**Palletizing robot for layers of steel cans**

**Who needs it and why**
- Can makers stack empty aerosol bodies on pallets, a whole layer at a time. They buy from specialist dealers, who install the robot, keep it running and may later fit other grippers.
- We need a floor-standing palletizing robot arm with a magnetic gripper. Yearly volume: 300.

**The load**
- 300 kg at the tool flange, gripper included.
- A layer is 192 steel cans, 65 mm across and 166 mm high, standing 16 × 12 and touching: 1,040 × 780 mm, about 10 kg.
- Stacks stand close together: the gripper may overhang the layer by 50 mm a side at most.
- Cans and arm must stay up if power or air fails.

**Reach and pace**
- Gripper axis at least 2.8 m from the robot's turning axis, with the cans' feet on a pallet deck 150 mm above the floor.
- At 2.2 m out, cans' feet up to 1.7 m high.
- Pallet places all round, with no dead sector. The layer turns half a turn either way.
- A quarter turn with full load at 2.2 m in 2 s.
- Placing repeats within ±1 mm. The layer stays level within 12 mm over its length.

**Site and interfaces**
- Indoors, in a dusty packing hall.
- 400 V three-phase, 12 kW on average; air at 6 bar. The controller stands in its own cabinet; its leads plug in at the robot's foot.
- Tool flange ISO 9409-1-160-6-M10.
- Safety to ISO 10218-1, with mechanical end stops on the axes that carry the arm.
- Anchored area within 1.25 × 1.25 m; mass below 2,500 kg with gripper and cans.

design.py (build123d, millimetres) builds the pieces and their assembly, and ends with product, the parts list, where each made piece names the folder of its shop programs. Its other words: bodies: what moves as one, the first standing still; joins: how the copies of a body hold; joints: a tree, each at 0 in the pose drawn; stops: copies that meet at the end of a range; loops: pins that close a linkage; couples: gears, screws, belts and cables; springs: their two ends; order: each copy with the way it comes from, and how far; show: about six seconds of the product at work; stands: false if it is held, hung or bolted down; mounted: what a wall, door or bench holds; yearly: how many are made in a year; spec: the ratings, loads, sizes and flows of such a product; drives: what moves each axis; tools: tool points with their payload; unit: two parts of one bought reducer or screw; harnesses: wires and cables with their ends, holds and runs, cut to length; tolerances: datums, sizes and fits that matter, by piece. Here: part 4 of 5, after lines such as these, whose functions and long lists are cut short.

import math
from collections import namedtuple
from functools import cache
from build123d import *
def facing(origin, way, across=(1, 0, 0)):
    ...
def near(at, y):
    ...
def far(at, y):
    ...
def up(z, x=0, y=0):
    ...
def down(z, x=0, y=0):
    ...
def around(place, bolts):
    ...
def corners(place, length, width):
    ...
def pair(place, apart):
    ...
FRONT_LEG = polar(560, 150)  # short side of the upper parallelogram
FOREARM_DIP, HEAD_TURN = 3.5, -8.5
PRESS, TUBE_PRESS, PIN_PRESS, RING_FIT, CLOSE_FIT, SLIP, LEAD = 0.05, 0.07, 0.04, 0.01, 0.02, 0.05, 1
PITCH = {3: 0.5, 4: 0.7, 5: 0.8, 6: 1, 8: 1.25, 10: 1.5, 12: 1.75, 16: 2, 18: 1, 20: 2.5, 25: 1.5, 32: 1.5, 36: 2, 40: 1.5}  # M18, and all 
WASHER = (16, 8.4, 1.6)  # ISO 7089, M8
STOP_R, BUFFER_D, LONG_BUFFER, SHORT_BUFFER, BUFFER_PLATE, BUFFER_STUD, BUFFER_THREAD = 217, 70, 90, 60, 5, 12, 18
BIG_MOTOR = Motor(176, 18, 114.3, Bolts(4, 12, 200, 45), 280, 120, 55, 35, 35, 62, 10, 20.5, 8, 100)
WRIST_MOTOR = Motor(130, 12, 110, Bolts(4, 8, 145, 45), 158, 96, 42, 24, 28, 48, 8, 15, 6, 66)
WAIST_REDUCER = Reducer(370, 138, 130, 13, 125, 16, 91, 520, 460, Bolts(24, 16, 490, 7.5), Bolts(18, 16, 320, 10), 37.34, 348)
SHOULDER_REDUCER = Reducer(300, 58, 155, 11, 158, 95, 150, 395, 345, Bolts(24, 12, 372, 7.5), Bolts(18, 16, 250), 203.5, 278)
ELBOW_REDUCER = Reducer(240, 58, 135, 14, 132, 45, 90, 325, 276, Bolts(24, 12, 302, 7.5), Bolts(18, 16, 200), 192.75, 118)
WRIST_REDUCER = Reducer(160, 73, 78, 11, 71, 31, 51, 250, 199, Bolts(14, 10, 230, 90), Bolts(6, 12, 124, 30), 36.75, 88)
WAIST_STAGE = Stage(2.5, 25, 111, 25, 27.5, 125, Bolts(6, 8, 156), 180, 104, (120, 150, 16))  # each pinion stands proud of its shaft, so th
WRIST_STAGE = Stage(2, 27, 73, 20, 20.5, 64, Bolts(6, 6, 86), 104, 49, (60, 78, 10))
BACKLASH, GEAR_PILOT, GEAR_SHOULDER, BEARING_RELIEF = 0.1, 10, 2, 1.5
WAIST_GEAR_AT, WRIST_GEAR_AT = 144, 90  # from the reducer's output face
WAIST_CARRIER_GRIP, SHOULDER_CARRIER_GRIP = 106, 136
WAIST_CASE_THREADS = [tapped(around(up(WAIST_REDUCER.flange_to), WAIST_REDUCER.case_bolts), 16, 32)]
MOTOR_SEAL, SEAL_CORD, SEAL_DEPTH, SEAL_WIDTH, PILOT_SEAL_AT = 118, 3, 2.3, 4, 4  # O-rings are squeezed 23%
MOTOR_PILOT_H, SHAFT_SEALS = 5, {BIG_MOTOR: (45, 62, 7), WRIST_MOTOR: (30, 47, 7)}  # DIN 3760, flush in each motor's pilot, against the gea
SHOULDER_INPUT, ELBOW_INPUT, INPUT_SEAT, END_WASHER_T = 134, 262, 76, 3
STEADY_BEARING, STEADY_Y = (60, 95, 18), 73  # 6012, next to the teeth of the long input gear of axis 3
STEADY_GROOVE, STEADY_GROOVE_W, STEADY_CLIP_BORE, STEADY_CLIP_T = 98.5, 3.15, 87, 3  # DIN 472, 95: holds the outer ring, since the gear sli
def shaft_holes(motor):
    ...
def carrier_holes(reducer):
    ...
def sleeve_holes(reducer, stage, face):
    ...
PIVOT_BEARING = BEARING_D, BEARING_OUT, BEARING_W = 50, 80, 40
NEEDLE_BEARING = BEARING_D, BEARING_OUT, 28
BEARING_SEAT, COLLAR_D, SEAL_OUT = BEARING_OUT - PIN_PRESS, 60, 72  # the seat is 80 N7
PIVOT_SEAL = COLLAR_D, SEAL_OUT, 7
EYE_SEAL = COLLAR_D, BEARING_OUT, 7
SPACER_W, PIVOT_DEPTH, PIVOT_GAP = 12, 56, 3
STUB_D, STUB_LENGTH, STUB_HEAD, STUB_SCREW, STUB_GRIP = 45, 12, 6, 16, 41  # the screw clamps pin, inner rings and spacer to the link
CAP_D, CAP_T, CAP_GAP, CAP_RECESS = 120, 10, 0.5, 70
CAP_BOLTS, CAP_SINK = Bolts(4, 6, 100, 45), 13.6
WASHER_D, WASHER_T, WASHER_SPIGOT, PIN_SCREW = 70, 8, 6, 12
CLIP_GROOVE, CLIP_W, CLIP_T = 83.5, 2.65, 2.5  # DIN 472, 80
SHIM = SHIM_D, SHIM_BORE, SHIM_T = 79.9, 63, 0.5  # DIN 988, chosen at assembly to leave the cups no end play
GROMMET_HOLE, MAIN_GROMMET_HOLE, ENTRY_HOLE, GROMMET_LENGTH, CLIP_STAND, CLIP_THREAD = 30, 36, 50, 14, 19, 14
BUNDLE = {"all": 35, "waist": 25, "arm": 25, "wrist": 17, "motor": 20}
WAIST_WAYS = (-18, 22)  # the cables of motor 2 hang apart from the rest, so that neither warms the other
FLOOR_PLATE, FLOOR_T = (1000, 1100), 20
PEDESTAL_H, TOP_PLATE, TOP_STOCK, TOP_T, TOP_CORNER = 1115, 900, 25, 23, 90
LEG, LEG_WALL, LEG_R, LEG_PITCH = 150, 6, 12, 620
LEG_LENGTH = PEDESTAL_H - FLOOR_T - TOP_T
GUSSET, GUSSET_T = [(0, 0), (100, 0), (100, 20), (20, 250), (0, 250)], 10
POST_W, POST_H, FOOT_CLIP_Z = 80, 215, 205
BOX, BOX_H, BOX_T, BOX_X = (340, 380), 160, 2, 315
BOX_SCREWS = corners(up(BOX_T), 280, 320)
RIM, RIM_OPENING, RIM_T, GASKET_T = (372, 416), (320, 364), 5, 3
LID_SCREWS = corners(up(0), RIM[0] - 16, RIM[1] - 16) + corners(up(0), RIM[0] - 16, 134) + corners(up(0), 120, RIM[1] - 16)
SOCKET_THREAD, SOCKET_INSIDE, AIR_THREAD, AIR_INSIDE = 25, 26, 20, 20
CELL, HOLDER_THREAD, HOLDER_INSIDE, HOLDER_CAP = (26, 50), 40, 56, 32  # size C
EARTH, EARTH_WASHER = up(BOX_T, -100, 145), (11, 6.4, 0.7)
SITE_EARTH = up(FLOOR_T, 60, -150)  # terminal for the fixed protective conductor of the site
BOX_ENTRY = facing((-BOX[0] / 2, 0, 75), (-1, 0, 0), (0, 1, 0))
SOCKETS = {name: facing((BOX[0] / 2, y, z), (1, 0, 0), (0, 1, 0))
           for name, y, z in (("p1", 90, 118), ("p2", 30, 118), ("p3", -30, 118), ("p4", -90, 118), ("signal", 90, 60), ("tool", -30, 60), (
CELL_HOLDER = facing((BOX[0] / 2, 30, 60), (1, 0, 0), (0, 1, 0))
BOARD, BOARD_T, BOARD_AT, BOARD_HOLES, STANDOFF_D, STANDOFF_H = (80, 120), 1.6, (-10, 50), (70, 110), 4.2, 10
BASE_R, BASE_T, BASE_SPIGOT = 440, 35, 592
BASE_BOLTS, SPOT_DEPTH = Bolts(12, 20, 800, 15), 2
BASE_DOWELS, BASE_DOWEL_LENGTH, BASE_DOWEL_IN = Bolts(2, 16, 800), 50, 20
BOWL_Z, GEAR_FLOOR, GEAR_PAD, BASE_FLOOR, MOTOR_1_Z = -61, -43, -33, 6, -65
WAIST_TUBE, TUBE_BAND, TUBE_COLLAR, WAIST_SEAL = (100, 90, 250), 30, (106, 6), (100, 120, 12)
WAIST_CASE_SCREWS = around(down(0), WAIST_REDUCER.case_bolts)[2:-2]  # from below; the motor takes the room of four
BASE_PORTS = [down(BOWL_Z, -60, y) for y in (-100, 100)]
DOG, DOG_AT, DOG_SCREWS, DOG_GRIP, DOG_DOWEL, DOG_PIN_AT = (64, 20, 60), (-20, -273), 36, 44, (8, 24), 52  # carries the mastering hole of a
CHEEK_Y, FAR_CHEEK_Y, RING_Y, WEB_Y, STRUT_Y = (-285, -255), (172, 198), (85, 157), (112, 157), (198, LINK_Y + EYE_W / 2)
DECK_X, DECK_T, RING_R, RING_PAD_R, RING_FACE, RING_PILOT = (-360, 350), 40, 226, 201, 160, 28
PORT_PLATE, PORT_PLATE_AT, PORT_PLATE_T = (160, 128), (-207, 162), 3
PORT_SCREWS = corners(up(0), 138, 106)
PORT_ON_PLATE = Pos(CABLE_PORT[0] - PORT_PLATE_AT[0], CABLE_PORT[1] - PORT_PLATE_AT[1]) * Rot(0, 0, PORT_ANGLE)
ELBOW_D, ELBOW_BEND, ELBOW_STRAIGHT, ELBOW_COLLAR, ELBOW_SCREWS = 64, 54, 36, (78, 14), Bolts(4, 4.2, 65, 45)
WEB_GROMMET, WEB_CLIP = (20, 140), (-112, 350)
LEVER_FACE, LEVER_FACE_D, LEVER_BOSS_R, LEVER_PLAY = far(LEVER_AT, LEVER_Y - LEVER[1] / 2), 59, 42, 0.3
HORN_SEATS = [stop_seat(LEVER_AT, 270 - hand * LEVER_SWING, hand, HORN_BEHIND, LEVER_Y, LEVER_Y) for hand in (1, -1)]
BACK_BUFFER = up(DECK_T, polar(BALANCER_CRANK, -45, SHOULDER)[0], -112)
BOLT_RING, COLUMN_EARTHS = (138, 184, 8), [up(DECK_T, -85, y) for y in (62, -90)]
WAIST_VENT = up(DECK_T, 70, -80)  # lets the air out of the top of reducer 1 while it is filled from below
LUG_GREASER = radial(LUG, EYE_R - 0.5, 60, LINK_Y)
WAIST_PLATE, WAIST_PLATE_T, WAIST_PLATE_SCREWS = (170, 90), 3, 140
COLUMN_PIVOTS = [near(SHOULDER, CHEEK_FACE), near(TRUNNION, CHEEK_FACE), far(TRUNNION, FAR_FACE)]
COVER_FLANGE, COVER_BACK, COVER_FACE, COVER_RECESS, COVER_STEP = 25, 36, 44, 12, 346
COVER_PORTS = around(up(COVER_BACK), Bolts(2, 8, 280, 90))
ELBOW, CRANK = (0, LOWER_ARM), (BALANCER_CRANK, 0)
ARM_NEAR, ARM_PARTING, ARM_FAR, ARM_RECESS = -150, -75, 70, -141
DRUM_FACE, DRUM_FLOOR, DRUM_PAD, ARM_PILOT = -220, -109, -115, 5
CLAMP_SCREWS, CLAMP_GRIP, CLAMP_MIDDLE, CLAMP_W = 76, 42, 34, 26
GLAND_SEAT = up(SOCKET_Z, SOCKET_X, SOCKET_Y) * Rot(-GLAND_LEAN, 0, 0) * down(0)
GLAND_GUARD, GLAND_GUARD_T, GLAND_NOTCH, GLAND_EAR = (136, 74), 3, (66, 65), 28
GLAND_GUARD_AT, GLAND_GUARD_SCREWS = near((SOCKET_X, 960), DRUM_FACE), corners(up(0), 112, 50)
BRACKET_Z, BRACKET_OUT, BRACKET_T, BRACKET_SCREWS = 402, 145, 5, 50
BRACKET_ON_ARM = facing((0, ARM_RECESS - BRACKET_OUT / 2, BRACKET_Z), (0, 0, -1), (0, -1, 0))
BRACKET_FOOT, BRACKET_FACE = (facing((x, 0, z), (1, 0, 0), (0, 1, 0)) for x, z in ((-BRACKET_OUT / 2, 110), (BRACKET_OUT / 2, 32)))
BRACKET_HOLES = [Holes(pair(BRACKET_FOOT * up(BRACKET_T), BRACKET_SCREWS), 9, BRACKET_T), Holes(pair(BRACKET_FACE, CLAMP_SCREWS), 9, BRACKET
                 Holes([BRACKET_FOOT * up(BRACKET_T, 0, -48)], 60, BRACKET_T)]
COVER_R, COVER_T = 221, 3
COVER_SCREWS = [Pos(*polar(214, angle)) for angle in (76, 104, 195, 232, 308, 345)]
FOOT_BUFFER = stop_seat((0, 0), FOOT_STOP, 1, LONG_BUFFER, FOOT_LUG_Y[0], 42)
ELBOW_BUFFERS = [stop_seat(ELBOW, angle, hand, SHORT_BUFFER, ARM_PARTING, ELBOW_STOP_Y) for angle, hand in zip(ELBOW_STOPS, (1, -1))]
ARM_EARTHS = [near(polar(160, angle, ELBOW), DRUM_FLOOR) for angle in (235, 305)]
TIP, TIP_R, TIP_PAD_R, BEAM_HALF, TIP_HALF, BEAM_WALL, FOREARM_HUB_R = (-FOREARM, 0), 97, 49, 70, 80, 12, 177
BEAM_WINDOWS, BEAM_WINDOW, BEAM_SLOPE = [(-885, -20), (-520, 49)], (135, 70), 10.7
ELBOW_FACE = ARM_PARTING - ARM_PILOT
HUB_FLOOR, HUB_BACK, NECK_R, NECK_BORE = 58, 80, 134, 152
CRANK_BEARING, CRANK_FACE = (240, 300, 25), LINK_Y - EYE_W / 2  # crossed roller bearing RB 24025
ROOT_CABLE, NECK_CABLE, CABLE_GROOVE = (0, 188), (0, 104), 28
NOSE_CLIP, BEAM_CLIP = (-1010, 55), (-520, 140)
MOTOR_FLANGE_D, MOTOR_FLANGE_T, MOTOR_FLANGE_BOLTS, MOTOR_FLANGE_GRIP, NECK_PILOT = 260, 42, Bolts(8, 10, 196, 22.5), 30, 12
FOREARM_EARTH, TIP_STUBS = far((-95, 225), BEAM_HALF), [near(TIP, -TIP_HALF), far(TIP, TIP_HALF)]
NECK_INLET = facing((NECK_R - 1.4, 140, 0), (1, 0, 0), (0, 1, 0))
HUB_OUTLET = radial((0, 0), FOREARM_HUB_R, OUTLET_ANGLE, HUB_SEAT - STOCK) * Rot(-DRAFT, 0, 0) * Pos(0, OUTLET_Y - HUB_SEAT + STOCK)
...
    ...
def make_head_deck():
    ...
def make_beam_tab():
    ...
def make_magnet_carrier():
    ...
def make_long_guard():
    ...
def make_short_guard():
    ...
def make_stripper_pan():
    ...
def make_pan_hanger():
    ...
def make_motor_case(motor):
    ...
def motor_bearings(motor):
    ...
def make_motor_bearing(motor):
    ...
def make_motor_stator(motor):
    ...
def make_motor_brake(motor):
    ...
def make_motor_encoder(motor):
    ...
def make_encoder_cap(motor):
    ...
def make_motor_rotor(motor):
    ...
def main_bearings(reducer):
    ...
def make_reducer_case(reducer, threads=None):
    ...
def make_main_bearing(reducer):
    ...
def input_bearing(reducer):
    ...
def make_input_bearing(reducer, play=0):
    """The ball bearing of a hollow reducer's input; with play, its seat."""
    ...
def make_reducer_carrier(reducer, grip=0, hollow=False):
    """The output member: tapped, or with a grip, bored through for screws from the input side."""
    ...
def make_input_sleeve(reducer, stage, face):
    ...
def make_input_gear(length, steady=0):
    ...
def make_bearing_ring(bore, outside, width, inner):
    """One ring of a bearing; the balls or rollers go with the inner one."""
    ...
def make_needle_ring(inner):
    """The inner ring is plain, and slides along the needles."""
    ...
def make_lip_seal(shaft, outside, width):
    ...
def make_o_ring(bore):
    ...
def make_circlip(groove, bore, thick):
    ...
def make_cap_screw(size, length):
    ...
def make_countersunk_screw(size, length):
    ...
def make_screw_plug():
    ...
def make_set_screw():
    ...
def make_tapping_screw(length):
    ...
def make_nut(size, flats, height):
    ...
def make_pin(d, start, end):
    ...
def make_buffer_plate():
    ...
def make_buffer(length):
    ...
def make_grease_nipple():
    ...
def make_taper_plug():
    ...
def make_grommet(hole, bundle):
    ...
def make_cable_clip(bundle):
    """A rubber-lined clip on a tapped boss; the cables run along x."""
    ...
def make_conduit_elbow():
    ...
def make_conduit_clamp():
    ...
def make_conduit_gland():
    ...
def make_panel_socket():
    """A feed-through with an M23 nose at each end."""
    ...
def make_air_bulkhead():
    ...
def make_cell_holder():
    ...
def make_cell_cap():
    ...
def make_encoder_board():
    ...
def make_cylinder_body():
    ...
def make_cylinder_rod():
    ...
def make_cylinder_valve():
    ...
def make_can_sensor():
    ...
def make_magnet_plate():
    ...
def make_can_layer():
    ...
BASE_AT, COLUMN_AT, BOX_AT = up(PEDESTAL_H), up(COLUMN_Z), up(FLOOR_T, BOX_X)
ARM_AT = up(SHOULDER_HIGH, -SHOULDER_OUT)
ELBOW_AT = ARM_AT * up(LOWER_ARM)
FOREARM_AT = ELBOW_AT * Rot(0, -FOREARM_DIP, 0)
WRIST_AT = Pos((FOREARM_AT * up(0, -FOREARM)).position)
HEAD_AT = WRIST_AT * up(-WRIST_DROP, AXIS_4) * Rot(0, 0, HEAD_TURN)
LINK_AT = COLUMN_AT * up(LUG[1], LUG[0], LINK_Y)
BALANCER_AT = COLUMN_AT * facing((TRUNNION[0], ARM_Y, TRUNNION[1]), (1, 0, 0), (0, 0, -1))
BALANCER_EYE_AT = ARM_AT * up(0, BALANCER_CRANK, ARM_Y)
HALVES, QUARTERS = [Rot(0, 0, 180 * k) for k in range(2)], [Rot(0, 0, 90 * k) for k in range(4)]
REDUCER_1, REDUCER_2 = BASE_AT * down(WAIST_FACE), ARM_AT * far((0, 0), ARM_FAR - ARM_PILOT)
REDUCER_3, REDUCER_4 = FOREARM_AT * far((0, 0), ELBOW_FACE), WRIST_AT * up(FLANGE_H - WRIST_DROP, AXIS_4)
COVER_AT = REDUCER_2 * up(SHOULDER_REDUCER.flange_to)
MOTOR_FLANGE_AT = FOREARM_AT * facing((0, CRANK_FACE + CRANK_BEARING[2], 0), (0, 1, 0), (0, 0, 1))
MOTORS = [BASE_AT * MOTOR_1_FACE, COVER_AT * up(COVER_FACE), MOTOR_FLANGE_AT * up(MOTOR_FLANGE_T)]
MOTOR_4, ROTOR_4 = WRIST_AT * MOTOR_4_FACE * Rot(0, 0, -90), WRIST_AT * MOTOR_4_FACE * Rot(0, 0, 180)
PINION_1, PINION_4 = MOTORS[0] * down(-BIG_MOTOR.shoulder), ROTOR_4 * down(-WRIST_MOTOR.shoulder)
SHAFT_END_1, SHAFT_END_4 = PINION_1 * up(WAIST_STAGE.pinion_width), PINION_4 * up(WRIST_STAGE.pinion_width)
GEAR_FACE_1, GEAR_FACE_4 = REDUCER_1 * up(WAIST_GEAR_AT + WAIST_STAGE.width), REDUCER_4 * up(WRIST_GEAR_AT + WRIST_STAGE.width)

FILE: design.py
STEADY_AT = FOREARM_AT * far((0, 0), STEADY_Y)

# O-rings of the four grease rooms: bore, places
O_RINGS = {"Motor O-ring": (MOTOR_SEAL, [motor * up(SEAL_DEPTH / 2) for motor in [*MOTORS, MOTOR_4]]), "Neck O-ring": (NECK_BORE - 5, [MOTOR_FLANGE_AT * up(-NECK_PILOT / 2)])}
for title, unit, seat_at in (("Waist", WAIST_REDUCER, REDUCER_1), ("Shoulder", SHOULDER_REDUCER, REDUCER_2), ("Elbow", ELBOW_REDUCER, REDUCER_3), ("Wrist", WRIST_REDUCER, REDUCER_4)):
    O_RINGS[f"{title} case O-ring"] = unit.pilot - 5, [seat_at * up(unit.flange_to + PILOT_SEAL_AT)]
    O_RINGS[f"{title} carrier O-ring"] = unit.face_seal, [seat_at * up(SEAL_DEPTH / 2)]

# Capped pivots: shoulder, two trunnions, two of the wrist, two of the front rod
PIVOTS = [*[COLUMN_AT * face * up(-PIVOT_DEPTH) for face in COLUMN_PIVOTS], *[WRIST_AT * face * up(-PIVOT_DEPTH) for face in WRIST_PIVOTS],
          ELBOW_AT * near(FRONT_LEG, CRANK_FACE) * Rot(0, 0, 180 + FOREARM_DIP), WRIST_AT * far(FRONT_LEG, WRIST_FACE) * Rot(0, 0, -FOREARM_DIP)]
LOCATING, FLOATING = (2, 4, 6, 7), (1, 3, 5)
PIVOT_FACES = [pivot * up(PIVOT_DEPTH) for pivot in PIVOTS]
CAPS = [*[face * up(CAP_GAP) for face in PIVOT_FACES], ARM_AT * near(CRANK, ARM_NEAR)]
NEEDLES = [PIVOTS[k - 1] * up(SPACER_W) for k in FLOATING]
NEEDLE_ENDS = [needle * up(NEEDLE_BEARING[2]) for needle in NEEDLES]
IN_IRON, IN_ALUMINIUM = (1, 2, 3, 6), (4, 5, 7)
# Forks: both ends of the rear link, and the balancer's eye
FORKS = [LINK_AT * near((0, 0), 0), LINK_AT * near(ELBOW, 0), BALANCER_EYE_AT * near((0, 0), 0)]
EYES = [LINK_AT * far((0, 0), 0), LINK_AT * near(ELBOW, 0), BALANCER_EYE_AT * near((0, 0), 0)]
BEARINGS = [*[PIVOTS[k - 1] * up(SPACER_W) for k in LOCATING], *[fork * up(-BEARING_W / 2) for fork in FORKS]]
PIN_WASHERS = [fork * up(BEARING_W / 2 + SLEEVE_LENGTH) for fork in FORKS]
LEVER_PIN_AT, DOG_PLACE = COLUMN_AT * LEVER_FACE, COLUMN_AT * down(SPOT_DEPTH, *DOG_AT)
LONG_BUFFERS = [*[COLUMN_AT * seat for seat in HORN_SEATS], ARM_AT * FOOT_BUFFER]
SHORT_BUFFERS = [COLUMN_AT * BACK_BUFFER, *[ARM_AT * seat for seat in ELBOW_BUFFERS], ELBOW_AT * CRANK_BUFFER]
# Each gear room has an inlet and an outlet, that of axis 1 a vent too; each passive bearing has a nipple
GREASE_PORTS = [[at * port for port in ports] for at, ports in ((BASE_AT, BASE_PORTS), (COVER_AT, COVER_PORTS), (FOREARM_AT, [NECK_INLET, HUB_OUTLET]), (WRIST_AT, WRIST_PORTS))]
NIPPLES = [*[cap * up(CAP_T) for cap in CAPS[:7]], COLUMN_AT * LUG_GREASER, ELBOW_AT * CRANK_GREASERS[0], BALANCER_EYE_AT * EYE_GREASER, ELBOW_AT * CRANK_GREASERS[1],
           *[inlet for inlet, _ in GREASE_PORTS]]
OUTLETS = [outlet for _, outlet in GREASE_PORTS]
PLUGS = [*OUTLETS[:2], COLUMN_AT * WAIST_VENT, OUTLETS[3], CAPS[7] * up(CAP_T)]
EARTHS = [BOX_AT * EARTH, *[COLUMN_AT * place for place in COLUMN_EARTHS], *[ARM_AT * place for place in ARM_EARTHS], FOREARM_AT * FOREARM_EARTH, SITE_EARTH]

PORT_PLATE_PLACE = COLUMN_AT * near(PORT_PLATE_AT, CHEEK_Y[0])
CONDUIT_ELBOW_AT = PORT_PLATE_PLACE * PORT_ON_PLATE * up(PORT_PLATE_T)
BRACKET_AT = ARM_AT * BRACKET_ON_ARM
CLAMP_AT, GLAND_AT = BRACKET_AT * BRACKET_FACE, ARM_AT * GLAND_SEAT
ENTRY_AT, WAIST_PLATE_TOP = BOX_AT * BOX_ENTRY, COLUMN_AT * up(DECK_T + WAIST_PLATE_T)
WAIST_GROMMET_AT = WAIST_PLATE_TOP * Pos(0, WAIST_WAYS[0])
ROOT_GROMMET_AT = FOREARM_AT * near(ROOT_CABLE, -BEAM_HALF)
MOTOR_GROMMETS = [COLUMN_AT * far(WEB_GROMMET, FAR_CHEEK_Y[1]), FOREARM_AT * far(ROOT_CABLE, BEAM_HALF), WAIST_PLATE_TOP * Pos(0, WAIST_WAYS[1])]
POST_X = -CLIP_STAND - BUNDLE["waist"] / 2
FOOT_CLIP_AT = facing((POST_X, WAIST_WAYS[0], FOOT_CLIP_Z), (1, 0, 0), (0, 0, 1))
MOTOR_CLIPS = [Pos(0, WAIST_WAYS[1] - WAIST_WAYS[0]) * FOOT_CLIP_AT, COLUMN_AT * far(WEB_CLIP, FAR_CHEEK_Y[1])]
NOSE_CLIP_AT = FOREARM_AT * far(NOSE_CLIP, BEAM_WALL - BEAM_HALF) * Rot(0, 0, -BEAM_SLOPE)
BEAM_CLIP_AT = FOREARM_AT * near(BEAM_CLIP, BEAM_HALF - BEAM_WALL) * Rot(0, 0, BEAM_SLOPE)
WRIST_CLIP_AT = WRIST_AT * far(WRIST_CLIP, NEAR_INSIDE) * Rot(0, 0, -90)
BOARD_PLACE, HOLDER_AT, LID_AT = BOX_AT * up(STANDOFF_H, *BOARD_AT), BOX_AT * CELL_HOLDER, BOX_AT * up(BOX_H + RIM_T + GASKET_T)

DECK_AT, CARRIER_AT = HEAD_AT * up(-ADAPTER_H), HEAD_AT * up(MAGNET_TOP)
CROSS_TABS = [HEAD_AT * half * near((x, CROSS_Z), -CROSS_BEAM / 2) for half in HALVES for x in (-CROSS_X, CROSS_X)]
LONG_TABS = [HEAD_AT * half * facing((LONG_BEAM / 2, y, BEAM_Z), (1, 0, 0), (0, 1, 0)) for half in HALVES for y in (-BEAM_Y, BEAM_Y)]
LONG_GUARDS = [HEAD_AT * half * facing((0, -HEAD[1] / 2, GUARD_MIDDLE), (0, 1, 0), (-1, 0, 0)) for half in HALVES]
SHORT_GUARDS = [HEAD_AT * half * facing((HEAD[0] / 2 - SHEET_T, 0, GUARD_MIDDLE - SHEET_T), (-1, 0, 0), (0, -1, 0)) for half in HALVES]
GUARD_WASHERS = [tab * up(TAB_T + SHEET_T + strap, 0, z) for tabs, strap in ((LONG_TABS, 0), (CROSS_TABS, STRAP_T)) for tab in tabs for z in TAB_HOLES]
PAN_STUDS = [HEAD_AT * up(PAN_BOTTOM) * place for place in GUIDES]

# Socket cap screws, grade 12.9: size, length, places
SCREWS = {
    "Base screw": (20, 55, around(BASE_AT * up(BASE_T - SPOT_DEPTH), BASE_BOLTS)),
    "Box screw": (6, 12, [BOX_AT * place for place in BOX_SCREWS]),
    "Lid screw": (5, 12, [LID_AT * place * up(BOX_T) for place in LID_SCREWS]),
    "Earth screw": (6, 12, [earth * up(EARTH_WASHER[2]) for earth in EARTHS]),
    "Board screw": (3, 6, corners(BOARD_PLACE * up(BOARD_T), *BOARD_HOLES)),
    "Waist case screw": (16, 75, [BASE_AT * place for place in WAIST_CASE_SCREWS]),
    "Waist carrier screw": (16, 130, around(REDUCER_1 * up(WAIST_CARRIER_GRIP), WAIST_REDUCER.carrier_bolts)),
    "Motor screw": (12, 35, [place for motor in MOTORS for place in around(motor * up(BIG_MOTOR.flange), BIG_MOTOR.bolts)]),
    "Pinion screw": (8, 20, [SHAFT_END_1 * up(END_WASHER_T)]),
    "Input gear screw": (8, 30, [motor * down(-INPUT_SEAT) for motor in MOTORS[1:]]),
    "Dog screw": (8, 60, pair(DOG_PLACE * up(DOG_GRIP), DOG_SCREWS)),
    "Plate screw": (6, 12, [*pair(WAIST_PLATE_TOP, WAIST_PLATE_SCREWS), *[PORT_PLATE_PLACE * place * up(PORT_PLATE_T) for place in PORT_SCREWS],
                            *[ARM_AT * GLAND_GUARD_AT * place * up(GLAND_GUARD_T) for place in GLAND_GUARD_SCREWS]]),
    "Shoulder carrier screw": (16, 160, around(REDUCER_2 * up(SHOULDER_CARRIER_GRIP), SHOULDER_REDUCER.carrier_bolts)),
    "Shoulder case screw": (12, 100, around(COVER_AT * up(COVER_FLANGE), SHOULDER_REDUCER.case_bolts)),
    "Elbow carrier screw": (16, 60, around(ELBOW_AT * near((0, 0), DRUM_PAD), ELBOW_REDUCER.carrier_bolts)),
    "Elbow case screw": (12, 75, around(REDUCER_3 * down(ELBOW_REDUCER.flange_from), ELBOW_REDUCER.case_bolts)),
    "Motor flange screw": (10, 55, around(MOTOR_FLANGE_AT * up(MOTOR_FLANGE_GRIP), MOTOR_FLANGE_BOLTS)),
    "Retainer screw": (6, 20, around(ELBOW_AT * near((0, 0), CRANK_FACE - RETAINER_T), RETAINER_BOLTS)),
    "Cover screw": (5, 12, [ELBOW_AT * near((0, 0), DRUM_FACE - COVER_T) * place for place in COVER_SCREWS]),
    "Bracket screw": (8, 16, [BRACKET_AT * place for place in BRACKET_HOLES[0].places]),
    "Clamp screw": (8, 55, pair(CLAMP_AT * up(CLAMP_GRIP), CLAMP_SCREWS)),
    "Clip screw": (8, 20, [FOOT_CLIP_AT * down(-GUSSET_T), NOSE_CLIP_AT * down(-BEAM_WALL), BEAM_CLIP_AT * down(-BEAM_WALL), MOTOR_CLIPS[0] * down(-GUSSET_T)]),
    "Web clip screw": (8, 50, [COLUMN_AT * near(WEB_CLIP, RING_FACE)]),
    "Wrist clip screw": (8, 35, [WRIST_CLIP_AT * down(-NEAR_INSIDE - WRIST_CHEEK[1])]),
    "Pin screw": (PIN_SCREW, 35, [washer * up(WASHER_T) for washer in PIN_WASHERS]),
    "Stub screw": (STUB_SCREW, 80, [PIVOTS[k - 1] * up(STUB_GRIP) for k in IN_IRON]),
    "Long stub screw": (STUB_SCREW, 90, [PIVOTS[k - 1] * up(STUB_GRIP) for k in IN_ALUMINIUM]),
    "Wrist case screw": (10, 40, around(REDUCER_4 * down(WRIST_REDUCER.flange_from), WRIST_REDUCER.case_bolts)),
    "Wrist motor screw": (8, 25, around(MOTOR_4 * up(WRIST_MOTOR.flange), WRIST_MOTOR.bolts)),
    "Wrist pinion screw": (6, 16, [SHAFT_END_4 * up(END_WASHER_T)]),
    "Flange screw": (12, 55, around(HEAD_AT * down(FLANGE_H - FLANGE_GRIP), WRIST_REDUCER.carrier_bolts)),
    "Tool screw": (10, 35, around(HEAD_AT * down(-ADAPTER_TOP_T), TOOL_BOLTS)),
    "Adapter screw": (10, 20, [DECK_AT * place * up(ADAPTER_FOOT_T) for place in ADAPTER_SCREWS]),
    "Cylinder screw": (16, 35, corners(DECK_AT * down(-HEAD_DECK_T), CYLINDER_SCREWS, CYLINDER_SCREWS)),
    "Valve screw": (6, 35, [DECK_AT * up(CYLINDER_H + VALVE_H) * place for place in VALVE_SCREWS]),
    "Rod screw": (20, 40, [CARRIER_AT * down(0)]),
    "Guide screw": (GUIDE_SCREW, 30, [DECK_AT * place for place in GUIDES]),
    "Magnet screw": (10, 25, [CARRIER_AT * place * up(CARRIER_T) for place in CARRIER_SCREWS]),
    "Guard screw": (8, 12, [washer * up(WASHER[2]) for washer in GUARD_WASHERS[:8]]),
    "Hanger screw": (8, 16, [washer * up(WASHER[2]) for washer in GUARD_WASHERS[8:]]),
}


def screws(name):
    size, length, places = SCREWS[name]
    return at_each(places, make_cap_screw(size, length))


def o_rings(name):
    bore, places = O_RINGS[name]
    return at_each(places, make_o_ring(bore))


def at_each(places, piece):
    return [place * piece for place in places]


if __name__ == "__main__":
    assembly = Compound(children=[
        up(0) * make_floor_plate(),  # Floor plate-1
        *at_each([turn * up(FLOOR_T + LEG_LENGTH / 2, LEG_PITCH / 2, LEG_PITCH / 2) for turn in QUARTERS], make_pedestal_leg()),  # Pedestal leg
        *at_each([turn * near(((LEG_PITCH + LEG) / 2, FLOOR_T), (hand * LEG_PITCH + GUSSET_T) / 2) for hand in (1, -1) for turn in QUARTERS], make_gusset()),  # Gusset
        up(PEDESTAL_H - TOP_T) * make_top_plate(),  # Top plate-1
        facing((POST_X - GUSSET_T, 0, FLOOR_T), (1, 0, 0), (0, 1, 0)) * make_cable_post(),  # Cable post-1
        FOOT_CLIP_AT * make_cable_clip(BUNDLE["waist"]),  # Foot cable clip-1
        *at_each(MOTOR_CLIPS, make_cable_clip(BUNDLE["motor"])),  # Motor cable clip
        BOX_AT * make_connector_box(),  # Connector box-1
        *at_each([BOX_AT * half * near((0, 0), -BOX[1] / 2) for half in HALVES], make_box_side()),  # Box side
        BOX_AT * up(BOX_H) * make_box_rim(),  # Box rim-1
        BOX_AT * up(BOX_H + RIM_T) * make_lid_gasket(),  # Lid gasket-1
        LID_AT * make_connector_lid(),  # Connector lid-1
        ENTRY_AT * make_grommet(ENTRY_HOLE, BUNDLE["all"]),  # Box grommet-1
        *at_each([BOX_AT * SOCKETS[name] for name in SOCKETS if name != "air"], make_panel_socket()),  # Panel socket
        BOX_AT * SOCKETS["air"] * make_air_bulkhead(),  # Air bulkhead-1
        *at_each([BOX_AT * SOCKETS[name] * down(-BOX_T) for name in SOCKETS if name != "air"], make_nut(SOCKET_THREAD, 30, 5)),  # Socket nut
        BOX_AT * SOCKETS["air"] * down(-BOX_T) * make_nut(AIR_THREAD, 26, 5),  # Bulkhead nut-1
        HOLDER_AT * make_cell_holder(),  # Cell holder-1
        HOLDER_AT * down(-BOX_T) * make_nut(HOLDER_THREAD, 46, 5),  # Holder nut-1
        HOLDER_AT * make_pin(CELL[0], 2 - CELL[1], 2),  # Back-up cell-1
        HOLDER_AT * make_cell_cap(),  # Cell cap-1
        *at_each(corners(BOX_AT * up(0, *BOARD_AT), *BOARD_HOLES), make_tube(STANDOFF_D, 3, STANDOFF_H)),  # Standoff
        *at_each(EARTHS, make_tube(*EARTH_WASHER)),  # Earth lock washer
        BOARD_PLACE * make_encoder_board(),  # Encoder board-1

        BASE_AT * make_base(),  # Base-1
        *at_each(around(BASE_AT * up(-BASE_DOWEL_IN), BASE_DOWELS), make_pin(BASE_DOWELS.size, 0, BASE_DOWEL_LENGTH)),  # Base dowel
        REDUCER_1 * make_reducer_case(WAIST_REDUCER, WAIST_CASE_THREADS),  # Waist reducer case-1
        *at_each([REDUCER_1 * up(z) for z in main_bearings(WAIST_REDUCER)], make_main_bearing(WAIST_REDUCER)),  # Waist main bearing
        REDUCER_1 * make_reducer_carrier(WAIST_REDUCER, WAIST_CARRIER_GRIP, hollow=True),  # Waist reducer carrier-1
        REDUCER_1 * input_bearing(WAIST_REDUCER) * make_input_bearing(WAIST_REDUCER),  # Waist input bearing-1
        REDUCER_1 * make_input_sleeve(WAIST_REDUCER, WAIST_STAGE, WAIST_GEAR_AT),  # Waist input sleeve-1
        REDUCER_1 * up(WAIST_GEAR_AT) * make_waist_centre_gear(),  # Waist centre gear-1
        *at_each(around(GEAR_FACE_1, WAIST_STAGE.bolts), make_countersunk_screw(8, 35)),  # Waist gear screw
        GEAR_FACE_1 * up(GEAR_SHOULDER) * make_bearing_ring(*WAIST_STAGE.bearing, True),  # Waist gear bearing inner-1
        GEAR_FACE_1 * up(GEAR_SHOULDER) * make_bearing_ring(*WAIST_STAGE.bearing, False),  # Waist gear bearing outer-1
        PINION_1 * make_waist_pinion(),  # Waist pinion-1
        SHAFT_END_1 * make_tube(BIG_MOTOR.shaft + 10, 9, END_WASHER_T),  # Pinion washer-1
        COLUMN_AT * down(DECK_T) * make_waist_cable_tube(),  # Waist cable tube-1
        BASE_AT * down(MOTOR_1_Z + WAIST_SEAL[2]) * make_lip_seal(*WAIST_SEAL),  # Waist lip seal-1
        *at_each(MOTORS, make_motor_case(BIG_MOTOR)),  # Motor case
        *at_each(MOTORS, make_motor_stator(BIG_MOTOR)),  # Motor stator
        *at_each(MOTORS, make_motor_rotor(BIG_MOTOR)),  # Motor rotor
        *at_each([motor * up(z) for motor in MOTORS for z in motor_bearings(BIG_MOTOR)], make_motor_bearing(BIG_MOTOR)),  # Motor bearing
        *at_each([motor * up(-MOTOR_PILOT_H) for motor in MOTORS], make_lip_seal(*SHAFT_SEALS[BIG_MOTOR])),  # Motor lip seal
        *at_each(MOTORS, make_motor_brake(BIG_MOTOR)),  # Motor brake
        *at_each(MOTORS, make_motor_encoder(BIG_MOTOR)),  # Motor encoder
        *at_each(MOTORS, make_encoder_cap(BIG_MOTOR)),  # Motor encoder cap
        *o_rings("Motor O-ring"),  # Motor O-ring
        *o_rings("Neck O-ring"),  # Neck O-ring
        *o_rings("Waist case O-ring"),  # Waist case O-ring
        *o_rings("Waist carrier O-ring"),  # Waist carrier O-ring
        *o_rings("Shoulder case O-ring"),  # Shoulder case O-ring
        *o_rings("Shoulder carrier O-ring"),  # Shoulder carrier O-ring
        *o_rings("Elbow case O-ring"),  # Elbow case O-ring
        *o_rings("Elbow carrier O-ring"),  # Elbow carrier O-ring
        *o_rings("Wrist case O-ring"),  # Wrist case O-ring
        *o_rings("Wrist carrier O-ring"),  # Wrist carrier O-ring

        COLUMN_AT * make_column(),  # Column-1
        DOG_PLACE * make_zero_dog(),  # Zero dog-1
        DOG_PLACE * up(-DOG_DOWEL[1] / 2) * make_pin(DOG_DOWEL[0], 0, DOG_DOWEL[1]),  # Dog dowel-1
        LEVER_PIN_AT * up(0.5) * make_stop_lever(),  # Stop lever-1
        LEVER_PIN_AT * make_stop_pin(),  # Stop pin-1
        COLUMN_AT * up(DECK_T) * make_waist_cable_plate(),  # Waist cable plate-1
        WAIST_GROMMET_AT * make_grommet(MAIN_GROMMET_HOLE, BUNDLE["waist"]),  # Waist grommet-1
        *at_each(MOTOR_GROMMETS, make_grommet(GROMMET_HOLE, BUNDLE["motor"])),  # Motor cable grommet
        PORT_PLATE_PLACE * make_port_plate(),  # Port plate-1
        CONDUIT_ELBOW_AT * make_conduit_elbow(),  # Conduit elbow-1
        REDUCER_2 * make_reducer_case(SHOULDER_REDUCER),  # Shoulder reducer case-1
        *at_each([REDUCER_2 * up(z) for z in main_bearings(SHOULDER_REDUCER)], make_main_bearing(SHOULDER_REDUCER)),  # Shoulder main bearing
        REDUCER_2 * make_reducer_carrier(SHOULDER_REDUCER, SHOULDER_CARRIER_GRIP),  # Shoulder reducer carrier-1
        MOTORS[1] * make_input_gear(SHOULDER_INPUT),  # Shoulder input gear-1
        COVER_AT * make_shoulder_cover(),  # Shoulder cover-1

        ARM_AT * make_lower_arm(),  # Lower arm-1
        BRACKET_AT * make_conduit_bracket(),  # Conduit bracket-1
        CLAMP_AT * make_conduit_clamp(),  # Conduit clamp-1
        *at_each(pair(CLAMP_AT * down(-BRACKET_T), CLAMP_SCREWS), make_nut(8, 13, 6.8)),  # Clamp nut
        GLAND_AT * make_conduit_gland(),  # Conduit gland-1
        ARM_AT * GLAND_GUARD_AT * make_gland_guard(),  # Gland guard-1
        ELBOW_AT * near((0, 0), DRUM_FACE) * make_elbow_cover(),  # Elbow cover-1
        *at_each(LONG_BUFFERS, make_buffer_plate()),  # Long buffer plate
        *at_each(LONG_BUFFERS, make_buffer(LONG_BUFFER)),  # Long buffer
        *at_each(SHORT_BUFFERS, make_buffer_plate()),  # Short buffer plate
        *at_each(SHORT_BUFFERS, make_buffer(SHORT_BUFFER)),  # Short buffer

        BALANCER_AT * make_balancer_can(),  # Balancer can-1
        BALANCER_AT * up(TUBE_FROM) * make_balancer_tube(),  # Balancer tube-1
        BALANCER_AT * make_balancer_head(),  # Balancer head-1
        BALANCER_AT * make_guide_sleeve(),  # Guide sleeve-1
        *at_each([BALANCER_AT * up(FRONT_BUSH), BALANCER_AT * down(SLEEVE_TO)], make_turned(ring(ROD_BUSH[1] + PIN_PRESS, ROD_BUSH[0] + 0.08, ROD_BUSH[2]))),  # Rod bush
        BALANCER_AT * up(GUIDE_FROM) * make_lip_seal(*ROD_WIPER),  # Rod wiper-1
        *at_each(around(BALANCER_AT * up(TUBE_TO), TIE_RODS), make_pin(TIE_RODS.size, -TIE_LENGTH, 0)),  # Tie rod
        *at_each(around(BALANCER_AT * down(HEAD_FRONT), TIE_RODS), make_nut(TIE_RODS.size, 18, 10.8)),  # Tie nut
        BALANCER_AT * up(SPRING_SEAT) * make_outer_spring(),  # Outer spring-1
        BALANCER_AT * up(SPRING_SEAT + SPRING_STEP) * make_middle_spring(),  # Middle spring-1
        BALANCER_AT * up(SPRING_SEAT + 2 * SPRING_STEP) * make_inner_spring(),  # Inner spring-1
        BALANCER_AT * make_balancer_piston(),  # Balancer piston-1
        BALANCER_AT * make_balancer_rod(),  # Balancer rod-1
        BALANCER_AT * up(NUT_SEAT) * make_nut(ROD_THREAD, *ROD_NUT),  # Piston nut-1
        BALANCER_EYE_AT * make_balancer_eye(),  # Balancer eye-1
        BALANCER_EYE_AT * up(ROD_THREAD / 2 + 16, EYE_LOCK.position.X) * make_set_screw(),  # Eye set screw-1

        FOREARM_AT * make_forearm(),  # Forearm-1
        REDUCER_3 * make_reducer_case(ELBOW_REDUCER),  # Elbow reducer case-1
        *at_each([REDUCER_3 * up(z) for z in main_bearings(ELBOW_REDUCER)], make_main_bearing(ELBOW_REDUCER)),  # Elbow main bearing
        ELBOW_AT * far((0, 0), ELBOW_FACE) * make_reducer_carrier(ELBOW_REDUCER),  # Elbow reducer carrier-1
        MOTORS[2] * make_input_gear(ELBOW_INPUT, MOTORS[2].position.Y - STEADY_Y),  # Elbow input gear-1
        STEADY_AT * make_bearing_ring(*STEADY_BEARING, True),  # Elbow gear bearing inner-1
        STEADY_AT * make_bearing_ring(*STEADY_BEARING, False),  # Elbow gear bearing outer-1
        STEADY_AT * down(0) * make_circlip(STEADY_GROOVE, STEADY_CLIP_BORE, STEADY_CLIP_T),  # Elbow circlip-1
        MOTOR_FLANGE_AT * make_elbow_motor_flange(),  # Elbow motor flange-1

        ROOT_GROMMET_AT * make_grommet(GROMMET_HOLE, BUNDLE["arm"]),  # Elbow grommet-1
        *at_each([NOSE_CLIP_AT, WRIST_CLIP_AT, BEAM_CLIP_AT], make_cable_clip(BUNDLE["wrist"])),  # Cable clip

        ELBOW_AT * make_bell_crank(),  # Bell crank-1
        ELBOW_AT * far((0, 0), CRANK_FACE) * make_bearing_ring(*CRANK_BEARING, True),  # Crank bearing inner-1
        ELBOW_AT * far((0, 0), CRANK_FACE) * make_bearing_ring(*CRANK_BEARING, False),  # Crank bearing outer-1
        ELBOW_AT * near((0, 0), CRANK_FACE) * make_bearing_retainer(),  # Bearing retainer-1
        LINK_AT * make_rear_link(),  # Rear link-1
        *at_each(PIVOT_FACES[5:], make_rod_eye()),  # Rod eye
        PIVOT_FACES[5] * facing((ROD_FLAT, 0, -ROD_EYE_W / 2), (1, 0, 0), (0, 1, 0)) * make_rod_tube(),  # Rod tube-1

        *at_each(BEARINGS, make_bearing_ring(*PIVOT_BEARING, True)),  # Pivot bearing inner
        *at_each(BEARINGS, make_bearing_ring(*PIVOT_BEARING, False)),  # Pivot bearing outer
        *at_each(NEEDLES, make_needle_ring(True)),  # Needle bearing inner
        *at_each(NEEDLES, make_needle_ring(False)),  # Needle bearing outer
        *at_each(PIVOTS, make_stub_pin()),  # Stub pin
        *at_each(PIVOTS + NEEDLE_ENDS, make_pivot_spacer()),  # Pivot spacer
        *at_each(NEEDLE_ENDS, make_distance_ring()),  # Distance ring
        *at_each([*[pivot * down(SPACER_W - 1) for pivot in PIVOTS], *[eye * up(-BEARING_W / 2) * down(-1.5) for eye in EYES]], make_lip_seal(*PIVOT_SEAL)),  # Pivot lip seal
        *at_each([eye * up(BEARING_W / 2 + SHIM_T + CLIP_T) for eye in EYES], make_lip_seal(*EYE_SEAL)),  # Eye lip seal
        *at_each(CAPS, make_pivot_cap()),  # Pivot cap
        *at_each([place for cap in CAPS for place in around(cap * up(CAP_T), CAP_BOLTS)], make_countersunk_screw(6, 20)),  # Cap screw
        *at_each(FORKS, make_fork_pin()),  # Fork pin
        *at_each([fork * up(BEARING_W / 2) for fork in FORKS], make_fork_sleeve()),  # Fork sleeve
        *at_each([eye * up(BEARING_W / 2) for eye in EYES], make_tube(*SHIM)),  # Eye shim
        *at_each([eye * up(BEARING_W / 2 + SHIM_T) for eye in EYES], make_circlip(CLIP_GROOVE, SEAL_OUT, CLIP_T)),  # Circlip
        *at_each(PIN_WASHERS, make_pin_washer()),  # Pin washer

        WRIST_AT * make_wrist(),  # Wrist-1
        REDUCER_4 * make_reducer_case(WRIST_REDUCER),  # Wrist reducer case-1
        *at_each([REDUCER_4 * up(z) for z in main_bearings(WRIST_REDUCER)], make_main_bearing(WRIST_REDUCER)),  # Wrist main bearing
        HEAD_AT * up(FLANGE_H) * make_reducer_carrier(WRIST_REDUCER, hollow=True),  # Wrist reducer carrier-1
        REDUCER_4 * input_bearing(WRIST_REDUCER) * make_input_bearing(WRIST_REDUCER),  # Wrist input bearing-1
        REDUCER_4 * make_input_sleeve(WRIST_REDUCER, WRIST_STAGE, WRIST_GEAR_AT),  # Wrist input sleeve-1
        REDUCER_4 * up(WRIST_GEAR_AT) * Rot(0, 0, 180) * make_wrist_centre_gear(),  # Wrist centre gear-1
        *at_each(around(GEAR_FACE_4, WRIST_STAGE.bolts), make_countersunk_screw(6, 30)),  # Wrist gear screw
        GEAR_FACE_4 * up(GEAR_SHOULDER) * make_bearing_ring(*WRIST_STAGE.bearing, True),  # Wrist gear bearing inner-1
        GEAR_FACE_4 * up(GEAR_SHOULDER) * make_bearing_ring(*WRIST_STAGE.bearing, False),  # Wrist gear bearing outer-1
        PINION_4 * make_wrist_pinion(),  # Wrist pinion-1
        SHAFT_END_4 * make_tube(WRIST_MOTOR.shaft + 8, 6.6, END_WASHER_T),  # Wrist pinion washer-1
        MOTOR_4 * make_motor_case(WRIST_MOTOR),  # Wrist motor case-1
        MOTOR_4 * make_motor_stator(WRIST_MOTOR),  # Wrist motor stator-1
        ROTOR_4 * make_motor_rotor(WRIST_MOTOR),  # Wrist motor rotor-1
        *at_each([MOTOR_4 * up(z) for z in motor_bearings(WRIST_MOTOR)], make_motor_bearing(WRIST_MOTOR)),  # Wrist motor bearing
        MOTOR_4 * up(-MOTOR_PILOT_H) * make_lip_seal(*SHAFT_SEALS[WRIST_MOTOR]),  # Wrist motor lip seal-1
        MOTOR_4 * make_motor_brake(WRIST_MOTOR),  # Wrist motor brake-1
        MOTOR_4 * make_motor_encoder(WRIST_MOTOR),  # Wrist motor encoder-1
        MOTOR_4 * make_encoder_cap(WRIST_MOTOR),  # Wrist motor encoder cap-1
        WRIST_AT * up(MOTOR_4_Z - WRIST_SEAL[2], AXIS_4) * make_lip_seal(*WRIST_SEAL),  # Wrist lip seal-1
        HEAD_AT * up(FLANGE_H - TUBE_SEAT) * make_wrist_cable_tube(),  # Wrist cable tube-1
        HEAD_AT * make_tool_flange(),  # Tool flange-1
        *at_each(NIPPLES, make_grease_nipple()),  # Grease nipple
        *at_each(PLUGS, make_screw_plug()),  # Screw plug
        OUTLETS[2] * make_taper_plug(),  # Taper plug-1

        HEAD_AT * down(TOOL_RECESS) * make_centring_ring(),  # Centring ring-1
        HEAD_AT * up(-8, *TOOL_DOWEL_AT) * make_pin(TOOL_DOWEL, 0, 20),  # Tool dowel-1
        HEAD_AT * up(-ADAPTER_TOP_T) * make_adapter_top(),  # Adapter top-1
        *at_each([HEAD_AT * turn * near((ADAPTER_SIDE_T / 2, -ADAPTER_TOP_T - ADAPTER_SIDE[1] / 2), ADAPTER_INSET + ADAPTER_SIDE_T - ADAPTER / 2) for turn in QUARTERS], make_adapter_side()),  # Adapter side
        DECK_AT * make_adapter_foot(),  # Adapter foot-1
        DECK_AT * up(-HEAD_DECK_T) * make_head_deck(),  # Head deck-1
        *at_each([HEAD_AT * facing((0, y, BEAM_Z), (1, 0, 0), (0, 1, 0)) for y in (-BEAM_Y, BEAM_Y)], make_long_beam()),  # Long beam
        *at_each([HEAD_AT * near((x, CROSS_Z), 0) for x in (-CROSS_X, CROSS_X)], make_cross_beam()),  # Cross beam
        *at_each(LONG_TABS + CROSS_TABS, make_beam_tab()),  # Beam tab
        *at_each([CARRIER_AT * seat.place for seat in CARRIER_SEATS], make_turned(GUIDE_BUSH_SECTION)),  # Guide bush
        DECK_AT * make_cylinder_body(),  # Cylinder body-1
        DECK_AT * make_cylinder_rod(),  # Cylinder rod-1
        DECK_AT * up(CYLINDER_H) * make_cylinder_valve(),  # Cylinder valve-1
        DECK_AT * Pos(*SENSOR_AT) * make_can_sensor(),  # Can sensor-1
        CARRIER_AT * make_magnet_carrier(),  # Magnet carrier-1
        *at_each([stud * up(PAN_T) for stud in PAN_STUDS], make_guide_rod()),  # Guide rod
        *at_each(PAN_STUDS, make_turned([(0, 0, 0), (PAN_STUD[0] / 2, 0, 0), (PAN_STUD[0] / 2, PAN_STUD[1], 0.6), (0, PAN_STUD[1], 0)])),  # Pan stud
        CARRIER_AT * up(-MAGNET_T) * make_magnet_plate(),  # Magnet plate-1
        *at_each(LONG_GUARDS, make_long_guard()),  # Long guard
        *at_each(SHORT_GUARDS, make_short_guard()),  # Short guard
        HEAD_AT * up(PAN_BOTTOM) * make_stripper_pan(),  # Stripper pan-1
        *at_each([tab * up(TAB_T + SHEET_T) for tab in CROSS_TABS], make_pan_hanger()),  # Pan hanger
        HEAD_AT * up(PAN_BOTTOM) * make_can_layer(),  # Can layer-1

        *at_each(GUARD_WASHERS, make_tube(*WASHER)),  # Guard washer
        *at_each(around(CONDUIT_ELBOW_AT * down(-PORT_PLATE_T), ELBOW_SCREWS), make_tapping_screw(13)),  # Tapping screw
        *at_each([guard * place for guard in LONG_GUARDS for place in CORNER_SCREWS], make_tapping_screw(9.5)),  # Sheet screw
        *screws("Base screw"),  # Base screw
        *screws("Box screw"),  # Box screw
        *screws("Lid screw"),  # Lid screw
        *screws("Earth screw"),  # Earth screw
        *screws("Board screw"),  # Board screw
        *screws("Waist case screw"),  # Waist case screw
        *screws("Waist carrier screw"),  # Waist carrier screw
        *screws("Motor screw"),  # Motor screw
        *screws("Pinion screw"),  # Pinion screw
        *screws("Input gear screw"),  # Input gear screw
        *screws("Dog screw"),  # Dog screw
        *screws("Plate screw"),  # Plate screw
        *screws("Shoulder carrier screw"),  # Shoulder carrier screw
        *screws("Shoulder case screw"),  # Shoulder case screw
        *screws("Elbow carrier screw"),  # Elbow carrier screw
        *screws("Elbow case screw"),  # Elbow case screw
        *screws("Motor flange screw"),  # Motor flange screw
        *screws("Retainer screw"),  # Retainer screw
        *screws("Cover screw"),  # Cover screw
        *screws("Bracket screw"),  # Bracket screw
        *screws("Clamp screw"),  # Clamp screw
        *screws("Clip screw"),  # Clip screw
        *screws("Web clip screw"),  # Web clip screw
        *screws("Wrist clip screw"),  # Wrist clip screw
        *screws("Pin screw"),  # Pin screw
        *screws("Stub screw"),  # Stub screw
        *screws("Long stub screw"),  # Long stub screw
        *screws("Wrist case screw"),  # Wrist case screw
        *screws("Wrist motor screw"),  # Wrist motor screw
        *screws("Wrist pinion screw"),  # Wrist pinion screw
        *screws("Flange screw"),  # Flange screw
        *screws("Tool screw"),  # Tool screw
        *screws("Adapter screw"),  # Adapter screw
        *screws("Cylinder screw"),  # Cylinder screw
        *screws("Valve screw"),  # Valve screw
        *screws("Rod screw"),  # Rod screw
        *screws("Guide screw"),  # Guide screw
        *screws("Magnet screw"),  # Magnet screw
        *screws("Guard screw"),  # Guard screw
        *screws("Hanger screw"),  # Hanger screw
    ])


# ================================================================ The product
YELLOW, DARK, BLACK = "#e2b410 paint", "#2b2d31 paint", "black paint"
IRON, STEEL, ALLOY, SHEET, STAINLESS = "ductile iron", "mild steel S235", "alloy steel 42CrMo4", "steel DC01", "stainless steel 304"  # the iron is EN-GJS-500-7
ABOVE, BELOW, NEAR, FAR, FRONT, REAR = (0, 0, 1), (0, 0, -1), (0, -1, 0), (0, 1, 0), (-1, 0, 0), (1, 0, 0)
BODIES = {"frame": []}


def point(place):
    return [round(value, 3) for value in place.position]


def way(place, axis=(0, 0, 1)):
    return [round(value, 6) for value in (place * Pos(*axis)).position - place.position]


def copies(name, last, first=1):
    return [f"{name}-{k}" for k in range(first, last + 1)]


def made(material, finish, *names):
    return {name: {"folder": name.lower().replace(" ", "_"), "material": material, "finish": finish} for name in names}


def bought(name, finish, material, grams, threads=()):
    return {"bought": name, "finish": finish, "material": material, "grams": grams, **({"threads": list(threads)} if threads else {})}


def female(patterns):
    return [{"male": False, "d": holes.d, "pitch": PITCH[holes.d], "from": point(place), "to": point(place * up(-holes.thread))} for holes in patterns for place in holes.places]


def thread(d, start, end, male=True, pitch=None):
    return [{"male": male, "d": d, "pitch": pitch or PITCH[d], "from": [0, 0, start], "to": [0, 0, end]}]


def motor_pieces(prefix, name, motor, kilograms):
    shares = {"case": (BLACK, "aluminium", 0.2), "stator": ("copper", "steel", 0.4), "rotor": ("steel", "steel", 0.25), "bearing": ("steel", "steel", 0.01),
              "brake": ("blackened steel", "steel", 0.11), "encoder": ("green plastic", "aluminium", 0.013), "encoder cap": ("#a81d1d plastic", "PBT-GF30", 0.007)}
    return {f"{prefix} {part}": bought(name, finish, material, round(1000 * kilograms * share), female(shaft_holes(motor)) if part == "rotor" else ()) for part, (finish, material, share) in shares.items()}


def motor_parts(prefix, k):
    return [f"{prefix} {part}-{k}" for part in ("case", "stator", "brake", "encoder", "encoder cap")] + copies(f"{prefix} bearing", 2 * k, 2 * k - 1)


def case_parts(axis):
    return [f"{axis} reducer case-1", *copies(f"{axis} main bearing", 2)]


def reducer_steps(axis, place, case, carrier, **others):
    """A reducer, with the O-rings of its pilot and of its output face."""
    parts = {case: case_parts(axis), carrier: [f"{axis} reducer carrier-1", *others.pop(carrier, [])], **others}
    return [put(way(place), 10, **parts), put(way(place), 60, **{case: f"{axis} case O-ring-1"}), put(way(place, BELOW), 10, **{carrier: f"{axis} carrier O-ring-1"})]


def put(side_, travel, **bodies):
    """A step of the assembly; its copies are entered under the bodies that carry them."""
    names = []
    for body, parts in bodies.items():
        parts = [parts] if isinstance(parts, str) else parts
        BODIES.setdefault(body.replace("_", " "), []).extend(parts)
        names += parts
    return {"put": names, "from": list(side_), "travel": travel}


def put_along(path, **bodies):
    return {"put": put(ABOVE, 0, **bodies)["put"], "path": [list(move) for move in path]}


def drive_in(body, name, first=1, last=None, clear=5):
    size, length, places = SCREWS[name]
    return put(way(places[first - 1]), length + clear, **{body: copies(name, last or len(places), first)})


def group(name, side_, travel, *steps):
    return [{"group": name, "steps": list(steps)}, {"put": ["@" + name], "from": list(side_), "travel": travel}]


def nipple_step(k, body):
    return put(way(NIPPLES[k - 1]), 12, **{body: f"Grease nipple-{k}"})


def plug_step(k, body):
    return put(way(PLUGS[k - 1]), 12, **{body: f"Screw plug-{k}"})


def grease_ports(axis, body):
    return [nipple_step(11 + axis, body), plug_step(axis, body)]


def buffer_step(kind, k, body):
    return put(way({"Long": LONG_BUFFERS, "Short": SHORT_BUFFERS}[kind][k - 1]), 25, **{body: [f"{kind} buffer plate-{k}", f"{kind} buffer-{k}"]})


def capped(k, body):
    out = way(CAPS[k - 1])
    return [put(out, 12, **{body: f"Pivot cap-{k}"}), put(out, 22, **{body: copies("Cap screw", 4 * k, 4 * k - 3)})]


def bearing_rings(k):
    kind, among = ("Pivot", LOCATING) if k in LOCATING else ("Needle", FLOATING)
    return [f"{kind} bearing {ring_}-{among.index(k) + 1}" for ring_ in ("inner", "outer")]


def pivot_steps(k, inner, outer):
    out = way(PIVOTS[k - 1])
    screw, n = ("Stub screw", IN_IRON.index(k) + 1) if k in IN_IRON else ("Long stub screw", IN_ALUMINIUM.index(k) + 1)
    return [put(out, 60, **{outer: f"Pivot lip seal-{k}"}), put(out, 60, **{inner: f"Pivot spacer-{k}"}), put(out, 50, **dict(zip((inner, outer), bearing_rings(k)))),
            *[put(out, 20, **{inner: f"Pivot spacer-{n}"}) for n, floating in enumerate(FLOATING, 8) if floating == k],
            *[put(out, 20, **{outer: f"Distance ring-{n}"}) for n, floating in enumerate(FLOATING, 1) if floating == k],
            put(out, 75, **{inner: f"Stub pin-{k}"}), drive_in(inner, screw, n, n), *capped(k, outer), nipple_step(k, outer)]


def eye_steps(k, fork, eye):
    out = way(EYES[k - 1])
    return [put(out, 65, **{eye: f"Pivot lip seal-{k + 7}"}), put(out, 55, **{fork: f"Pivot bearing inner-{k + 4}", eye: f"Pivot bearing outer-{k + 4}"}),
            *[put(out, 15, **{eye: f"{name}-{k}"}) for name in ("Eye shim", "Circlip", "Eye lip seal")], nipple_step(k + 7, eye)]


def fork_steps(k, fork):
    out = way(FORKS[k - 1])
    return [put(way(FORKS[k - 1], BELOW), 175, **{fork: f"Fork pin-{k}"}), put(out, 42, **{fork: f"Fork sleeve-{k}"}), put(out, 10, **{fork: f"Pin washer-{k}"}), drive_in(fork, "Pin screw", k, k)]


def guard_screws(name, k, skipped):
    first = 4 * k + 1
    return [put(way(SCREWS[name][2][first]), 10, head=copies("Guard washer", skipped + first + 3, skipped + first)), drive_in("head", name, first, first + 3)]


BIG_SERVO = "AC servo motor 11 kW 400 V, 35 N m and 19 A at 3000 rpm, 42 N m and 23 A at rest, 120 N m peak, 3500 rpm at most, with 24 V spring brake 70 N m and absolute encoder"
WRIST_SERVO = "AC servo motor 2.3 kW 400 V, 7.3 N m and 5 A at 3000 rpm, 8 N m and 5.5 A at rest, 32 N m peak, 4000 rpm at most, with 24 V spring brake 8 N m and absolute encoder"
REDUCER_NAMES = ["hollow cycloidal reducer, size RV-500C, 37.34:1, 4900 N m, sealed", "cycloidal reducer, size RV-700N, 203.5:1, 7000 N m, sealed",
                 "cycloidal reducer, size RV-500N, 192.75:1, 4900 N m, sealed", "hollow cycloidal reducer, size RV-100C, 36.75:1, 980 N m, sealed"]
ROLLER_PAIR, CROSSED_ROLLER = "pair of tapered roller bearings 32010 X/DF, matched face to face, 50x80x40", "sealed crossed roller bearing RB 24025, 240x300x25"
AIR_CYLINDER = "compact air cylinder, bore 160, stroke 38, 6 bar, ported through its rear cover"
CELL_HOLDER_NAME = "sealed panel holder for one C cell, M40x1.5, with screw cap, spring contacts and leads"

PIECES = {
    **made(IRON, YELLOW, "Column", "Shoulder cover", "Lower arm", "Bell crank", "Rear link", "Balancer head"),
    **made("aluminium A356", YELLOW, "Forearm", "Wrist"),  # the foundry heat-treats them to T6
    **made(IRON, DARK, "Base"),
    **made(STEEL, DARK, "Floor plate", "Top plate", "Pedestal leg", "Gusset", "Cable post", "Box rim"),
    **made(STEEL, YELLOW, "Zero dog", "Waist cable plate", "Port plate", "Conduit bracket", "Gland guard", "Elbow cover", "Balancer tube", "Adapter top", "Adapter side", "Adapter foot",
           "Head deck", "Long beam", "Cross beam", "Beam tab", "Magnet carrier"),
    **made("structural steel S355", YELLOW, "Rod eye", "Rod tube", "Stop lever"),
    **made("structural steel S355", "blackened steel", "Bearing retainer", "Waist cable tube", "Wrist cable tube", "Guide sleeve"),
    **made(ALLOY, "blackened steel", "Stub pin", "Fork pin", "Stop pin"),
    **made(ALLOY, YELLOW, "Pin washer"),
    **made("steel C45", "blackened steel", "Pivot spacer", "Fork sleeve", "Centring ring", "Balancer piston"),
    **made("steel C45", YELLOW, "Elbow motor flange"),
    **made("aluminium 6061-T6", DARK, "Pivot cap"),
    **made("aluminium 7075-T6", YELLOW, "Tool flange"),
    **made("case-hardening steel 16MnCr5", "steel", "Waist pinion", "Waist centre gear", "Wrist pinion", "Wrist centre gear"),
    **made("spring steel", "blackened steel", *SPRINGS),  # 51CrV4, peened and set, with ground ends
    **made(SHEET, DARK, "Connector box", "Box side", "Connector lid"),
    **made("rubber EPDM", "black rubber", "Lid gasket"),
    **made(SHEET, YELLOW, "Long guard", "Short guard"),
    **made(STAINLESS, "stainless steel", "Stripper pan", "Pan hanger", "Guide rod"),
    **made("FR4", "green plastic", "Encoder board"),
    "Balancer can": {"folder": "balancer_can", "material": IRON, "finish": YELLOW, "threads": female(CAN_HOLES)},
    "Balancer rod": {"folder": "balancer_rod", "material": "hardened shaft steel", "finish": "steel",
                     "threads": thread(ROD_THREAD, ROD_FROM - ROD_RELIEF[1], ROD_FROM - ROD_THREAD_LENGTH) + thread(ROD_THREAD, ROD_NECK + ROD_RELIEF[1], ROD_END)},
    "Balancer eye": {"folder": "balancer_eye", "material": "steel C45", "finish": YELLOW, "threads": female(EYE_HOLES + EYE_LOCK_HOLES)},
    **made("steel C45", "blackened steel", "Distance ring"),

    **motor_pieces("Motor", BIG_SERVO, BIG_MOTOR, 38),
    **motor_pieces("Wrist motor", WRIST_SERVO, WRIST_MOTOR, 9.6),
    "Waist reducer case": bought(REDUCER_NAMES[0], DARK, "steel", 68000, female(WAIST_CASE_THREADS)),
    "Waist main bearing": bought(REDUCER_NAMES[0], "steel", "steel", 2400),
    "Waist reducer carrier": bought(REDUCER_NAMES[0], "blackened steel", "steel", 77000),
    "Waist input bearing": bought(REDUCER_NAMES[0], "steel", "steel", 400),
    "Waist input sleeve": bought(REDUCER_NAMES[0], "steel", "steel", 4000, female(sleeve_holes(WAIST_REDUCER, WAIST_STAGE, WAIST_GEAR_AT))),
    "Shoulder reducer case": bought(REDUCER_NAMES[1], BLACK, "steel", 32000),
    "Shoulder main bearing": bought(REDUCER_NAMES[1], "steel", "steel", 1900),
    "Shoulder reducer carrier": bought(REDUCER_NAMES[1], "blackened steel", "steel", 65000),
    "Shoulder input gear": bought(REDUCER_NAMES[1], "steel", "steel", 1500),
    "Elbow reducer case": bought(REDUCER_NAMES[2], BLACK, "steel", 17000),
    "Elbow main bearing": bought(REDUCER_NAMES[2], "steel", "steel", 1500),
    "Elbow reducer carrier": bought(REDUCER_NAMES[2], "blackened steel", "steel", 36000, female(carrier_holes(ELBOW_REDUCER))),
    "Elbow input gear": bought(REDUCER_NAMES[2], "steel", "steel", 2500),
    "Wrist reducer case": bought(REDUCER_NAMES[3], YELLOW, "steel", 7500),
    "Wrist main bearing": bought(REDUCER_NAMES[3], "steel", "steel", 1000),
    "Wrist reducer carrier": bought(REDUCER_NAMES[3], "blackened steel", "steel", 8600, female(carrier_holes(WRIST_REDUCER))),
    "Wrist input bearing": bought(REDUCER_NAMES[3], "steel", "steel", 200),
    "Wrist input sleeve": bought(REDUCER_NAMES[3], "steel", "steel", 1400, female(sleeve_holes(WRIST_REDUCER, WRIST_STAGE, WRIST_GEAR_AT))),
    "Pivot bearing inner": bought(ROLLER_PAIR, "steel", "steel", 460),
    "Pivot bearing outer": bought(ROLLER_PAIR, "steel", "steel", 300),
